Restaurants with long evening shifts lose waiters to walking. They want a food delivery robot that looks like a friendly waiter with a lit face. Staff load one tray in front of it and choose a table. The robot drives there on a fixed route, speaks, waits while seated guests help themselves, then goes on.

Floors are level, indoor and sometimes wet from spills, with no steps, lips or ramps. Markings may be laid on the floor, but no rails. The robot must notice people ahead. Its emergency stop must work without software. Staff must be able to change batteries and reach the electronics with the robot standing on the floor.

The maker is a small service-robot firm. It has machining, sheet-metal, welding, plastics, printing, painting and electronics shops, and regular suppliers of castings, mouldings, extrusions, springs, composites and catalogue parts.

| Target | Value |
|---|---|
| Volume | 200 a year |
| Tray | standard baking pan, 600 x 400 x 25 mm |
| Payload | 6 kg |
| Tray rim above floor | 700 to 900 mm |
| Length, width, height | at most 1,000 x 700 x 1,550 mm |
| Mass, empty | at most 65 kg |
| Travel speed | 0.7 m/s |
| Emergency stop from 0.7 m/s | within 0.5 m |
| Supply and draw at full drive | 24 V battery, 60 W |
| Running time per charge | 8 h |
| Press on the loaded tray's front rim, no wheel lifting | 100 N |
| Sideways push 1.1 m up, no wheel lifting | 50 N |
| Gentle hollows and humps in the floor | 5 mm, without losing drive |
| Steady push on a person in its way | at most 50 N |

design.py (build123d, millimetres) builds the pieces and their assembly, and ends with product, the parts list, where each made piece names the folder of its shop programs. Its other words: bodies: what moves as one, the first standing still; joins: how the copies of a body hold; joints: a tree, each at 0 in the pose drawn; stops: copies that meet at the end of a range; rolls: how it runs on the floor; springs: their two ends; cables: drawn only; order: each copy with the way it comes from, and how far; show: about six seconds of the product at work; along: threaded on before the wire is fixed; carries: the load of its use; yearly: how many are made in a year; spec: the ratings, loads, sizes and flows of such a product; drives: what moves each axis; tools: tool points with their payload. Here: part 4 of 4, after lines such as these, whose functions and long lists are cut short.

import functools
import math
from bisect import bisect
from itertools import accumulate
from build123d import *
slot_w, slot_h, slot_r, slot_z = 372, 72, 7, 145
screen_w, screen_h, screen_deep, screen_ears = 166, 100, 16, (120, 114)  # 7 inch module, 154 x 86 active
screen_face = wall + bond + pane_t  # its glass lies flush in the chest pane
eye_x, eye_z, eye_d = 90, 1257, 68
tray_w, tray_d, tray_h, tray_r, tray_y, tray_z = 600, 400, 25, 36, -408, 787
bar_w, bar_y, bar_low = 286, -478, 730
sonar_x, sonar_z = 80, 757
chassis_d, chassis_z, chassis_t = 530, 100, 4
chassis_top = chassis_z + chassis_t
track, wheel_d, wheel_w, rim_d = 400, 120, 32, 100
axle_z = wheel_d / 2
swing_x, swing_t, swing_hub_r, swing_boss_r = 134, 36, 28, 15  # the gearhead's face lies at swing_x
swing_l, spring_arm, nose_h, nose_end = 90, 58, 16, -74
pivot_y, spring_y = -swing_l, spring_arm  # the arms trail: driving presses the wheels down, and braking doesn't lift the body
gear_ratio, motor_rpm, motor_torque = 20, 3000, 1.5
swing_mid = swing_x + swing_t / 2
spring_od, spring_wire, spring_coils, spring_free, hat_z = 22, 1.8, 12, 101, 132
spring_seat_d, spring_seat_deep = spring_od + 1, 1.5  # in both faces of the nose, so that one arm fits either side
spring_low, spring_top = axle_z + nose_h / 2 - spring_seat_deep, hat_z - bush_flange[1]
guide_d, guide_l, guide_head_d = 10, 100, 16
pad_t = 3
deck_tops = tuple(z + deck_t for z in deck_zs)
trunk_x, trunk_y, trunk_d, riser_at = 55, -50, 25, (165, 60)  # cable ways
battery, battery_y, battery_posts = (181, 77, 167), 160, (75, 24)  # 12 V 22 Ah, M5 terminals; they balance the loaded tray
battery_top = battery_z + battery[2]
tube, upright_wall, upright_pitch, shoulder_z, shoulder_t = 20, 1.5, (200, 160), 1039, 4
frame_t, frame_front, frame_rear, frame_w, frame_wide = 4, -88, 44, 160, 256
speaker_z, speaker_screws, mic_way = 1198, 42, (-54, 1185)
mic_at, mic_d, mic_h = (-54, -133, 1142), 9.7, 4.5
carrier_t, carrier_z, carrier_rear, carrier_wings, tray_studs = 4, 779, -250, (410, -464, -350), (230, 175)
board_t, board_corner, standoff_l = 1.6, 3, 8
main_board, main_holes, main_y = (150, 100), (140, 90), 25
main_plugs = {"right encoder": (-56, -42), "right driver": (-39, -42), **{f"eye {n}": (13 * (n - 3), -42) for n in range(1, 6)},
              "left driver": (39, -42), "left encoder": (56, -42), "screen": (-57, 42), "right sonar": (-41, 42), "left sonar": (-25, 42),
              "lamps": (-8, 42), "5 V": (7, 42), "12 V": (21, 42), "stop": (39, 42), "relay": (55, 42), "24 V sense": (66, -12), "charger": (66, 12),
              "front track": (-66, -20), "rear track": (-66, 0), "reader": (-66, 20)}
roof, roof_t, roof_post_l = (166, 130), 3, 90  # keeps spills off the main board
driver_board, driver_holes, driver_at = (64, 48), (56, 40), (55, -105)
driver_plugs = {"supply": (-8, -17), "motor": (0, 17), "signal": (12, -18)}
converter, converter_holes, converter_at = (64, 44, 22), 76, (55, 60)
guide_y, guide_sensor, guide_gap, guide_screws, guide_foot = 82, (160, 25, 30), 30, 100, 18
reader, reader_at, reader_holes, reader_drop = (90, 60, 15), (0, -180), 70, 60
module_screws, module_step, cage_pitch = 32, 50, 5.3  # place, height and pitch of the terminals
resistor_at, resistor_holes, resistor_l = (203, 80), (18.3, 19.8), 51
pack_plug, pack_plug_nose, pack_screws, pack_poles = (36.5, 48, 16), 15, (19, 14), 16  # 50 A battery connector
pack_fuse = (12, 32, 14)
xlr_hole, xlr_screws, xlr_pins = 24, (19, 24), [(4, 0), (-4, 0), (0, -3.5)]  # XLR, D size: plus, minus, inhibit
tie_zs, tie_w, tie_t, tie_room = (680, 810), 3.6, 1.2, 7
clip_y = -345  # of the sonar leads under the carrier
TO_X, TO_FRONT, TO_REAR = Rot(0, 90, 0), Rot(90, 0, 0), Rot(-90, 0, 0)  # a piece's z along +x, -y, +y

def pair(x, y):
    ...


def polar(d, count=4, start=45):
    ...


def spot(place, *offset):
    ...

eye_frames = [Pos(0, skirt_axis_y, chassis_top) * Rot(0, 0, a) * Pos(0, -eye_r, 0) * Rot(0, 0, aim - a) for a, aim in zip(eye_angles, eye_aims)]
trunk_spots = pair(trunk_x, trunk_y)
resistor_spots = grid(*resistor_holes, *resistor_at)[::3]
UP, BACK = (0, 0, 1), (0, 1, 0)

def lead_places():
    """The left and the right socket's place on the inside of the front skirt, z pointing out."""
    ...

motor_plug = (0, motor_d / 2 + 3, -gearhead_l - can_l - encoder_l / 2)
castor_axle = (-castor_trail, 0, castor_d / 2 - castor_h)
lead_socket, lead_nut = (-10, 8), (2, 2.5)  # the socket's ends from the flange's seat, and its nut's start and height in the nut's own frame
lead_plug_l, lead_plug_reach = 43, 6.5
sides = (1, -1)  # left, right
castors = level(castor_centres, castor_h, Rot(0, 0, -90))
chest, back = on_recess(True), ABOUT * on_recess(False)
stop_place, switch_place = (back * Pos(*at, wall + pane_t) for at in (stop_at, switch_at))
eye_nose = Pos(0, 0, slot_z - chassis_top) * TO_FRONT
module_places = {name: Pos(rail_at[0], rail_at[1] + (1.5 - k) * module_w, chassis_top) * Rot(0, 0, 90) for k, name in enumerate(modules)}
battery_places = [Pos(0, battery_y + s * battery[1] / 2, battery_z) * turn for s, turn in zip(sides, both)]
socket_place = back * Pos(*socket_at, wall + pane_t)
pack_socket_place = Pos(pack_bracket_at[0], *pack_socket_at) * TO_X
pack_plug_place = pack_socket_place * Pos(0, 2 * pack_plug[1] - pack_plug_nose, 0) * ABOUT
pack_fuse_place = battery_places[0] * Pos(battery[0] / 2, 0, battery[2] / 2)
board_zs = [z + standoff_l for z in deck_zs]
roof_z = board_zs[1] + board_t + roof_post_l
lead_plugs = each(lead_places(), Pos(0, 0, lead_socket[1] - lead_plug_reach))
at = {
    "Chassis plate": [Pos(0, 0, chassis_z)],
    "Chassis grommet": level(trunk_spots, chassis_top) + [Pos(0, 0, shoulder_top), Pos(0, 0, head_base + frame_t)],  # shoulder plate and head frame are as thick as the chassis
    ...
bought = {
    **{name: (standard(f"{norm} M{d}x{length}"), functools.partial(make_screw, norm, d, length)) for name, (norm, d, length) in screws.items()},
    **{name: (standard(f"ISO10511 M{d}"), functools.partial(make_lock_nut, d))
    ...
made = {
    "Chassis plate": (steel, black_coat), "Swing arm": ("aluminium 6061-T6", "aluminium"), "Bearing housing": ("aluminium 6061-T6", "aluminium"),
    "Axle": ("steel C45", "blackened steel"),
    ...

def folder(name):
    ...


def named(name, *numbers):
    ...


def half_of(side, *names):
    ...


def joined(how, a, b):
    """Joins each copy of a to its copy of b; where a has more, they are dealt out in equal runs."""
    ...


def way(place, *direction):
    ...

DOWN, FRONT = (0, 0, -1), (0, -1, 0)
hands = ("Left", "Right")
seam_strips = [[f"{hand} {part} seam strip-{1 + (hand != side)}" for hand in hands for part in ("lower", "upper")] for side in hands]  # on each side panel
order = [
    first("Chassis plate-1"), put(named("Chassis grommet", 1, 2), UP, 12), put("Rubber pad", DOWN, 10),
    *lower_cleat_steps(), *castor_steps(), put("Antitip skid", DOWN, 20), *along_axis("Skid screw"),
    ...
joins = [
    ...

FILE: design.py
    *[join for k, hand in enumerate(hands) for join in (
        *joined("glue", half_of(k, "Plinth", "Side cleat") + seam_strips[k] + [f"{hand} shoulder cleat-1"], f"{hand} side panel"),
        *[j for half in ("outer", "inner") for j in joined("glue", half_of(k, "Arm saddle", "Arm strip") + [f"{hand} shoulder block-1"], f"{hand} {half} arm cover")],
        *joined("glue", half_of(k, "Arm inset"), f"{hand} outer arm cover"), *joined("glue", f"{hand} eye cup", "Face shell"), *joined("glue", f"{hand} eye lens", f"{hand} eye cup"),
        *joined("glue", f"{hand} ear", "Rear head shell"), *joined("glue", half_of(k, "Ear inset"), f"{hand} ear"))],
    *joined("glue", "Tray plate", "Tray"),
    *joined("rests", "Basket", "Tray"),
]

bodies, joints, stops, springs, drives = {"frame": []}, [], [], [], []
swing_rise = math.degrees(math.asin((chassis_z - pad_t - axle_z - swing_hub_r) / swing_l))
guide_reach, guide_drop = swing_l + spring_arm + guide_head_d / 2, axle_z - hat_z + guide_l
swing_drop = math.degrees(math.atan2(guide_drop, guide_reach) - math.asin((nose_h / 2 - spring_seat_deep) / math.hypot(guide_drop, guide_reach)))
for k, (s, word) in enumerate(zip(sides, ("left", "right"))):
    arm, wheel = f"{word} swing arm", f"{word} wheel"
    bodies[arm] = half_of(k, "Swing arm", "Pivot bush", "Gearhead", "Motor", "Motor screw", "Bearing housing", "Bearing outer ring", "Circlip", "Housing screw")
    bodies[wheel] = half_of(k, "Motor shaft", "Coupling hub", "Coupling spider", "Coupling set screw", "Axle", "Bearing inner ring", "Wheel spacer", "Key", "Wheel hub", "Tyre", "Wheel washer", "Wheel screw")
    joints += [{"name": f"{word} suspension", "type": "hinge", "on": "frame", "moves": arm, "at": [s * swing_mid, pivot_y, axle_z], "axis": [1, 0, 0], "range": [-swing_drop, swing_rise]},
               {"name": wheel, "type": "hinge", "on": arm, "moves": wheel, "at": [s * track / 2, 0, axle_z], "axis": [1, 0, 0]}]
    stops += [{"joint": f"{word} suspension", "at": end, "between": half_of(k, "Swing arm", other)} for end, other in ((swing_rise, "Rubber pad"), (-swing_drop, "Guide bolt"))]
    springs += [{"copy": f"Suspension spring-{k + 1}", "from": [arm, [s * swing_mid, spring_y, spring_low]], "to": ["frame", [s * swing_mid, spring_y, spring_top]]}]
    # 62 kg with its load ask 1.1 N m of each wheel at 0.3 m/s2; the driver's current limit of 1.5 A holds the peak at the rated torque
    drives += [{"joint": wheel, "by": half_of(k, "Gearhead", "Motor shaft"), "rated": motor_torque, "peak": motor_torque, "speed": 6 * motor_rpm / gear_ratio, "brake": False}]
corners_named = [f"{end} {hand}" for end in ("front", "rear") for hand in ("right", "left")]
for k, word in enumerate(corners_named):
    fork, wheel = f"{word} castor", f"{word} castor wheel"
    bodies[fork], bodies[wheel] = named("Castor fork", k + 1), named("Castor wheel", k + 1)
    joints += [{"name": f"{word} swivel", "type": "hinge", "on": "frame", "moves": fork, "at": list(castors[k].position), "axis": list(UP)},
               {"name": wheel, "type": "hinge", "on": fork, "moves": wheel, "at": list(spot(castors[k], *castor_axle)), "axis": [1, 0, 0]}]
bodies["stop button"] = ["Stop button head-1"]
joints += [{"name": "stop button", "type": "slide", "on": "frame", "moves": "stop button", "at": list(spot(stop_place, 0, 0, 39)), "axis": way(back, *DOWN), "range": [0, 5]}]

# ---------------------------------------------------------------- harness
def cable(d, finish, *corners, hangs_from=None):
    """A cable along straight runs with rounded corners; hangs_from is (body, point, direction) of a slack end that comes before them."""
    points = [Vector(p) for p in corners]
    legs = [b - a for a, b in zip(points, points[1:])]
    ways = [leg.normalized() for leg in legs]
    room = [leg.length / (1 if k in (0, len(legs) - 1) else 2) for k, leg in enumerate(legs)]
    stations = [(points[0], ways[0])]
    for k in range(1, len(legs)):
        back_off = min(4.5 * d * math.tan(math.radians(ways[k - 1].get_angle(ways[k])) / 2), room[k - 1], room[k])
        stations += [(points[k] - ways[k - 1] * back_off, ways[k - 1]), (points[k] + ways[k] * back_off, ways[k])]
    stations.append((points[-1], ways[-1]))
    stations = [s for k, s in enumerate(stations) if k == 0 or (s[0] - stations[k - 1][0]).length > 1]
    through = [["frame", [round(v, 2) for v in p], [round(v, 4) for v in heading]] for p, heading in stations]
    return {"d": d, "finish": finish, "through": [*([[hangs_from[0], *map(list, hangs_from[1:])]] if hangs_from else []), *through]}


def over(xy, *heights):
    return [(xy[0], xy[1], z) for z in heights]


def lane(centre, k):
    """One of the six places round the middle of a grommet."""
    x, y = polar(11, 6, 30)[k]
    return centre[0] + x, centre[1] + y


def to_main(name, height):
    """Down into a plug of the main board."""
    x, y = main_plugs[name]
    return over((x, y + main_y), height, board_zs[1] + board_t + 7)


def from_main(name, y, s=1):
    """Up from a plug of the main board, and out past the left (1) or the right (-1) edge of its roof."""
    return [*to_main(name, roofed_z)[::-1], *over((s * (roof[0] / 2 + 4), y), roofed_z, over_roof)]


def to_driver(k, name, height):
    x, y = pair(*driver_at)[k]
    return over((x + driver_plugs[name][0], y + driver_plugs[name][1]), height, board_zs[0] + board_t + 7)


def terminal(name, end, height, cage=4):
    """Up from a terminal at the inner (-1) or the outer (1) end of a module on the rail; cage 4 is the middle one of nine."""
    aside, out = ((n - 1) * cage_pitch for n in divmod(cage, 3))
    return over(tuple(spot(module_places[name], aside, -end * (module_screws + out), 0))[:2], chassis_top + module_step - 3, height)


def bridge(a, b, height, cages=(4, 4)):
    """From one module's end to another's."""
    return [*terminal(*a, height, cages[0]), *terminal(*b, height, cages[1])[::-1]]


def up_mast(y, top):
    """Along the inner face of the left rear upright, where it is tied."""
    return over((mast_x, y), tie_zs[0] - 30, top)


def beside(corners, aside):
    return [Vector(p) + Vector(aside, 0, 0) for p in corners]


def battery_post(k, end):
    return spot(battery_places[k], end * battery_posts[0], battery_posts[1], battery[2] + 5)


def run_into(place, depth, straight=40):
    """The last run to the back of a part, along its z."""
    return [spot(place, 0, 0, -depth - straight), spot(place, 0, 0, -depth)]


RED, BLACK, GREY = "red plastic", "black plastic", "grey plastic"
wire_d, twin_d, feed_d = 2.8, 5, 4  # power: 1.5 mm2, 2 x 1 mm2, 2 x 0.5 mm2
signal_d, triple_d, thin_d, core_d = 4, 3.5, 3, 1.5  # 4, 3, 2 and 1 cores of 0.2 mm2, which JST PH and XH contacts take
trunks = left_trunk, right_trunk = trunk_spots
post_z, loom_z, mast_x = battery_top + 5, deck_tops[1] + 50, upright_pitch[0] / 2 - tube / 2 - tie_room / 2
under_z, between_z, feed_z, roofed_z = chassis_z - 8, chassis_z - 20, deck_tops[0] + 14, roof_z - 12
screen_back = lambda x, z: run_into(chest * Pos(x, z, 0), screen_deep - screen_face, 50)

PLUS, MINUS = ("Terminal block", 1), ("Terminal block", -1)
socket_pins = [socket_place * Pos(*pin, 0) for pin in xlr_pins]
pack_pole = lambda place, s, out=-6: spot(place, s * pack_poles / 2, -out, pack_plug[2] / 2)
beside_pack, link_z, over_roof = battery[0] / 2 + pack_fuse[0] / 2, pack_fuse_place.position.Z, roof_z + 18
resistor_tags = [(resistor_at[0] + s * resistor_l / 2, resistor_at[1]) for s in sides]

# Supply rails
#   24 V, 10 A: two 12 V 22 Ah batteries in series, with a 20 A fuse in their link - battery plug - 10 A breaker - power switch - outer pole of the terminal block.
#   24 V charge, 3 A: battery side of the breaker - 5 A fuse - XLR socket, so that it charges while switched off.
#     The charger's plug bridges pin 3 to pin 2, as on a wheelchair; on the main board that holds the drive relay off.
#   0 V: battery - inner pole of the terminal block, which is tied to the chassis at one point. Each load has its own return to it.
#   24 V drive, 3 A peak: terminal block - drive relay - the two driver boards, where a thermistor keeps the inrush to 5 A each.
#     One contact of the stop button feeds the relay's coil; the other feeds a gate in the drivers' inputs, and stops them even if the relay sticks.
#     When the relay drops, it lays the drivers' supply across the brake resistor: the motors brake through the bridges' diodes, with 90 N at most,
#     in about 0.4 m from 0.7 m/s. The loaded robot's rear castors would lift at 120 N. It has no holding brake, and works on level floors.
#   12 V, 3 A: converter - main board - screen, track sensors, card reader.
#   5 V, 3 A: converter - main board - controller, encoders, infrared sensors, sonars, eye lamps, relay coil.
#     The controller measures the battery, shows its charge and takes no trip under 23.5 V; the converters' cut-out at 21 V is the last resort.
# Loads and inputs
#   each motor, 1.5 A rated and peak: its driver board (DRV8871, limited by 43 kilohm at its ILIM pin), twin lead; each driver: main board "left / right driver", 3 cores
#   each encoder: main board "left / right encoder", 4 cores; track sensors and reader: RS-485 plugs, 4 cores; infrared sensors: "eye 1" to "eye 5", 3 cores
#   sonars: "left / right sonar", 4 cores, through M8 connectors in the skirt; stop button: "stop", 4 cores; eye lamp boards: "lamps", 2 cores each
#   screen: "screen", 4 cores; speaker and microphone: the screen module
#   24 V before and after the relay: "24 V sense", which also shows a stuck contact; the charge socket's pin 3: "charger"
# The robot only drives the way that its sensors look, round a loop of track; the second track sensor gives its heading.
# The sonars' beams span the tray's width from 250 ahead of its rim, and 770 at the stopping distance; the tray's own echo falls in their blind range.
# The controller works out each wheel's thrust from its duty and its speed, and stops both drives when something holds the robot back with 30 N.
# The leads' small plugs, lugs and ferrules aren't drawn
cables = [
    *[cable(wire_d, colour, battery_post(k, end), (-beside_pack - 5 * k, battery_post(k, end).Y, post_z), (-beside_pack - 5 * k, 215 - 15 * k, 230),
            pack_pole(pack_plug_place, s, 14) + Vector(30, 0, 0), pack_pole(pack_plug_place, s, 14), pack_pole(pack_plug_place, s))
      for colour, k, end, s in ((RED, 0, -1, 1), (BLACK, 1, 1, -1))],

    *[cable(wire_d, RED, battery_post(k, s), *over((beside_pack, battery_y + s * (battery[1] + 8)), post_z, link_z), spot(pack_fuse_place, pack_fuse[0] / 2, s * pack_fuse[1] / 2, 0))
      for k, s in ((0, 1), (1, -1))],
    *[cable(wire_d, colour, pack_pole(pack_socket_place, s), pack_pole(pack_socket_place, s, 35), (-120, 45, high), (138, 45, high), *terminal(*end, high, cage)[::-1])
      for colour, s, end, cage, high in ((RED, -1, ("Circuit breaker", -1), 4, 182), (BLACK, 1, MINUS, 7, 178))],
    cable(wire_d, "green plastic", *terminal(*MINUS, 200, 0), *over(resistor_spots[0], 200, chassis_top + 5)),
    cable(wire_d, RED, *bridge(("Circuit breaker", -1), ("Fuse holder", -1), 190, (7, 7))),
    cable(wire_d, RED, *bridge(PLUS, ("Drive relay", 1), 190, (5, 2))),
    cable(wire_d, RED, *terminal("Drive relay", 1, 195, 0), *over(resistor_tags[0], 195, chassis_top + 9)),
    cable(wire_d, BLACK, *terminal(*MINUS, 210, 2), *over(resistor_tags[1], 210, chassis_top + 9)),
    *[cable(wire_d, colour, *terminal(*end, 400, cage), *over(lane(riser_at, k), 460, 575), (88, 52 + 3 * n, over_roof), *beside(up_mast(72.5 + 3 * (n % 2), 900), 3 * (n // 2) - 1.5),
            *run_into(place, depth))
      for n, (colour, end, cage, k, place, depth) in enumerate(((RED, ("Circuit breaker", 1), 4, 1, switch_place * Pos(0, 3.5, 0), 21), (RED, PLUS, 4, 0, switch_place * Pos(0, -3.5, 0), 21),
                                                                (RED, ("Fuse holder", 1), 4, 5, socket_pins[0], 25), (BLACK, MINUS, 6, 2, socket_pins[1], 25)))],
    cable(thin_d, GREY, *terminal("Drive relay", -1, 380, 0), *over(lane(riser_at, 3), 440, loom_z), *to_main("relay", loom_z)),
    *[cable(wire_d, RED, *terminal(*end, 390, cage), *over(centre, 450, high), *[Vector(p) + Vector(0, aside, 0) for p in to_main("24 V sense", high)])
      for end, cage, centre, high, aside in ((PLUS, 1, riser_at, loom_z - 8, -6), (("Drive relay", -1), 1, lane(riser_at, 4), loom_z - 12, -2))],
    cable(signal_d, GREY, *from_main("stop", 62), *up_mast(79, 890), *run_into(stop_place, 47)),
    cable(core_d, GREY, *from_main("charger", 50), *beside(up_mast(79, 895), 2.8), *run_into(socket_pins[2], 25)),
    *[cable(wire_d, colour, *terminal(*end, high, cages[k]), (95, -122, high), *beside(to_driver(k, "supply", high), aside))
      for k in (0, 1) for colour, end, cages, aside, high in ((RED, ("Drive relay", -1), (4, 7), -2, 365 + 8 * k), (BLACK, MINUS, (1, 3), 2, 369 + 8 * k))],
    *[cable(wire_d, colour, *terminal(*end, feed_z, cages[k]), (115, turn, feed_z), (x + aside, turn, feed_z), (x + aside, y + converter[0] / 2, feed_z))
      for k, (x, y) in enumerate(pair(*converter_at)) for colour, end, cages, aside, turn in ((RED, PLUS, (6, 8), -3, 164 + 4 * k), (BLACK, MINUS, (5, 8), 3, 152 + 4 * k))],
    *[cable(feed_d, BLACK, (trunk[0], converter_at[1] - converter[0] / 2, feed_z), *over(trunk, feed_z, loom_z + 20), *to_main(name, loom_z + 20))
      for trunk, name in zip(trunks, ("12 V", "5 V"))],
    cable(signal_d, GREY, (lane(left_trunk, 3)[0], 12 - guide_y, guide_gap + guide_sensor[2]), (lane(left_trunk, 3)[0], 12 - guide_y, 72),
          *over(lane(left_trunk, 3), 90, loom_z + 26), *to_main("front track", loom_z + 26)),
    cable(signal_d, GREY, *over((3, guide_y - 12), guide_gap + guide_sensor[2], between_z), (3, lane(right_trunk, 0)[1], between_z),
          *over(lane(right_trunk, 0), between_z, loom_z + 6), *to_main("rear track", loom_z + 6)),
    cable(signal_d, GREY, *over((reader_at[0] - 15, reader_at[1] + 15), chassis_z - reader_drop, between_z), (-75, -105, between_z), (-75, -65, between_z),
          *over(lane(right_trunk, 2), between_z, loom_z + 12), *to_main("reader", loom_z + 12)),
    *[cable(triple_d, GREY, *run_into(eye_frames[n] * eye_nose, 30)[::-1], *over(lane(trunks[n < 2], k), slot_z, loom_z + 4 * n), *to_main(f"eye {n + 1}", loom_z + 4 * n))
      for n, k in enumerate((3, 5, 2, 5, 0))],
    cable(signal_d, GREY, *from_main("screen", -40, -1), *over((-mast_x, -upright_pitch[1] / 2), tie_zs[0] - 30, 860), (-60, -60, 900), *screen_back(-50, 0)),
    # each socket is fitted from inside with its lead on, and each sonar's plug passes the hole in the bar and the sonar's nut
    *[cable(signal_d, BLACK, *to_main(f"{word} sonar", roofed_z)[::-1], (s * 20, -80, roofed_z), *run_into(socket, -lead_socket[0]))
      for s, word, socket in zip(sides, ("left", "right"), lead_places())],
    *[cable(signal_d, BLACK, spot(plug, 0, 0, lead_plug_l), spot(plug, 0, 0, lead_plug_l + 20), *[(s * sonar_x, clip_y + reach, carrier_z - 3.75) for reach in (20, -20)],
            *run_into(Pos(s * sonar_x, bar_y, sonar_z) * TO_FRONT, 28, 25))
      for s, plug in zip(sides, lead_plugs)],
    *[cable(thin_d, BLACK, *over((main_plugs["lamps"][0] + 2.5 * s, main_plugs["lamps"][1] + main_y), board_zs[1] + board_t + 7, roofed_z),
            *over((50 + 2.5 * s, main_y + roof[1] / 2 + 8), roofed_z, over_roof), *up_mast(84 + 1.6 * s, 930),
            *over(lane((0, 0), 1 - s), 1000, 1210), *run_into(Pos(s * eye_x, frame_front, eye_z) * TO_FRONT, 2))
      for s in sides],
]
for colour, aside in ((RED, core_d / 2), (BLACK, -core_d / 2)):
    to_speaker = [*screen_back(20, 30)[::-1], *over(lane((0, 0), 5), 985, speaker_z), (lane((0, 0), 5)[0], frame_front + 32, speaker_z)]
    to_microphone = [*screen_back(-20, 30)[::-1], *over(lane((0, 0), 3), 985, mic_way[1]), (mic_way[0], frame_front + 30, mic_way[1]),
                     *over(mic_at, mic_way[1], mic_at[2] + mic_h)]
    cables += [cable(core_d, colour, *beside(to_speaker, aside)), cable(core_d, colour, *beside(to_microphone, aside))]
for k, (s, word) in enumerate(zip(sides, ("left", "right"))):
    plug, arm = spot(at["Motor"][k], *motor_plug), f"{word} swing arm"
    cables += [cable(twin_d, BLACK, *over(lane(trunks[k], 4), under_z, 360), *to_driver(k, "motor", 360), hangs_from=(arm, plug - Vector(0, 0, 4), FRONT)),
               cable(signal_d, GREY, *over(lane(trunks[k], 1), under_z, loom_z), *to_main(f"{word} encoder", loom_z), hangs_from=(arm, plug + Vector(0, 0, 4), FRONT)),
               cable(triple_d, GREY, *to_driver(k, "signal", 400)[::-1], *over(lane(trunks[k], 4), 430, loom_z - 6), *to_main(f"{word} driver", loom_z - 6))]

product = {
    "name": "Restaurant food delivery robot",
    "yearly": 200,
    "pieces": {**{name: {"folder": folder(name), "material": material, "finish": finish} for name, (material, finish) in made.items()},
               **{name: entry for name, (entry, _) in bought.items()}},
    "bodies": bodies,
    "joins": joins,
    "joints": joints,
    "stops": stops,
    "springs": springs,
    "drives": drives,
    "rolls": {"along": list(FRONT), "wheels": [["left wheel", "Tyre-1"], ["right wheel", "Tyre-2"],
                                               *[[f"{word} castor wheel", f"Castor wheel-{n}"] for n, word in enumerate(corners_named, 1)]]},
    "tools": [{"on": "Tray-1", "at": [0, tray_y, tray_z + 1], "payload_kg": 6}],
    "carries": [{"on": ["Tray-1"], "newtons": 60}],
    "cables": cables,
    "order": order,
    "show": [{"light": True, "seconds": 0.4}, {"move": {"roll": 550}, "seconds": 2.7}, {"light": True, "seconds": 1}, {"move": {"roll": 1000}, "seconds": 2.5}],
    "spec": {"grams": 50000, "size": [tray_w, None, 1400], "volts": 24, "watts": 60, "run_hours": 8},
}
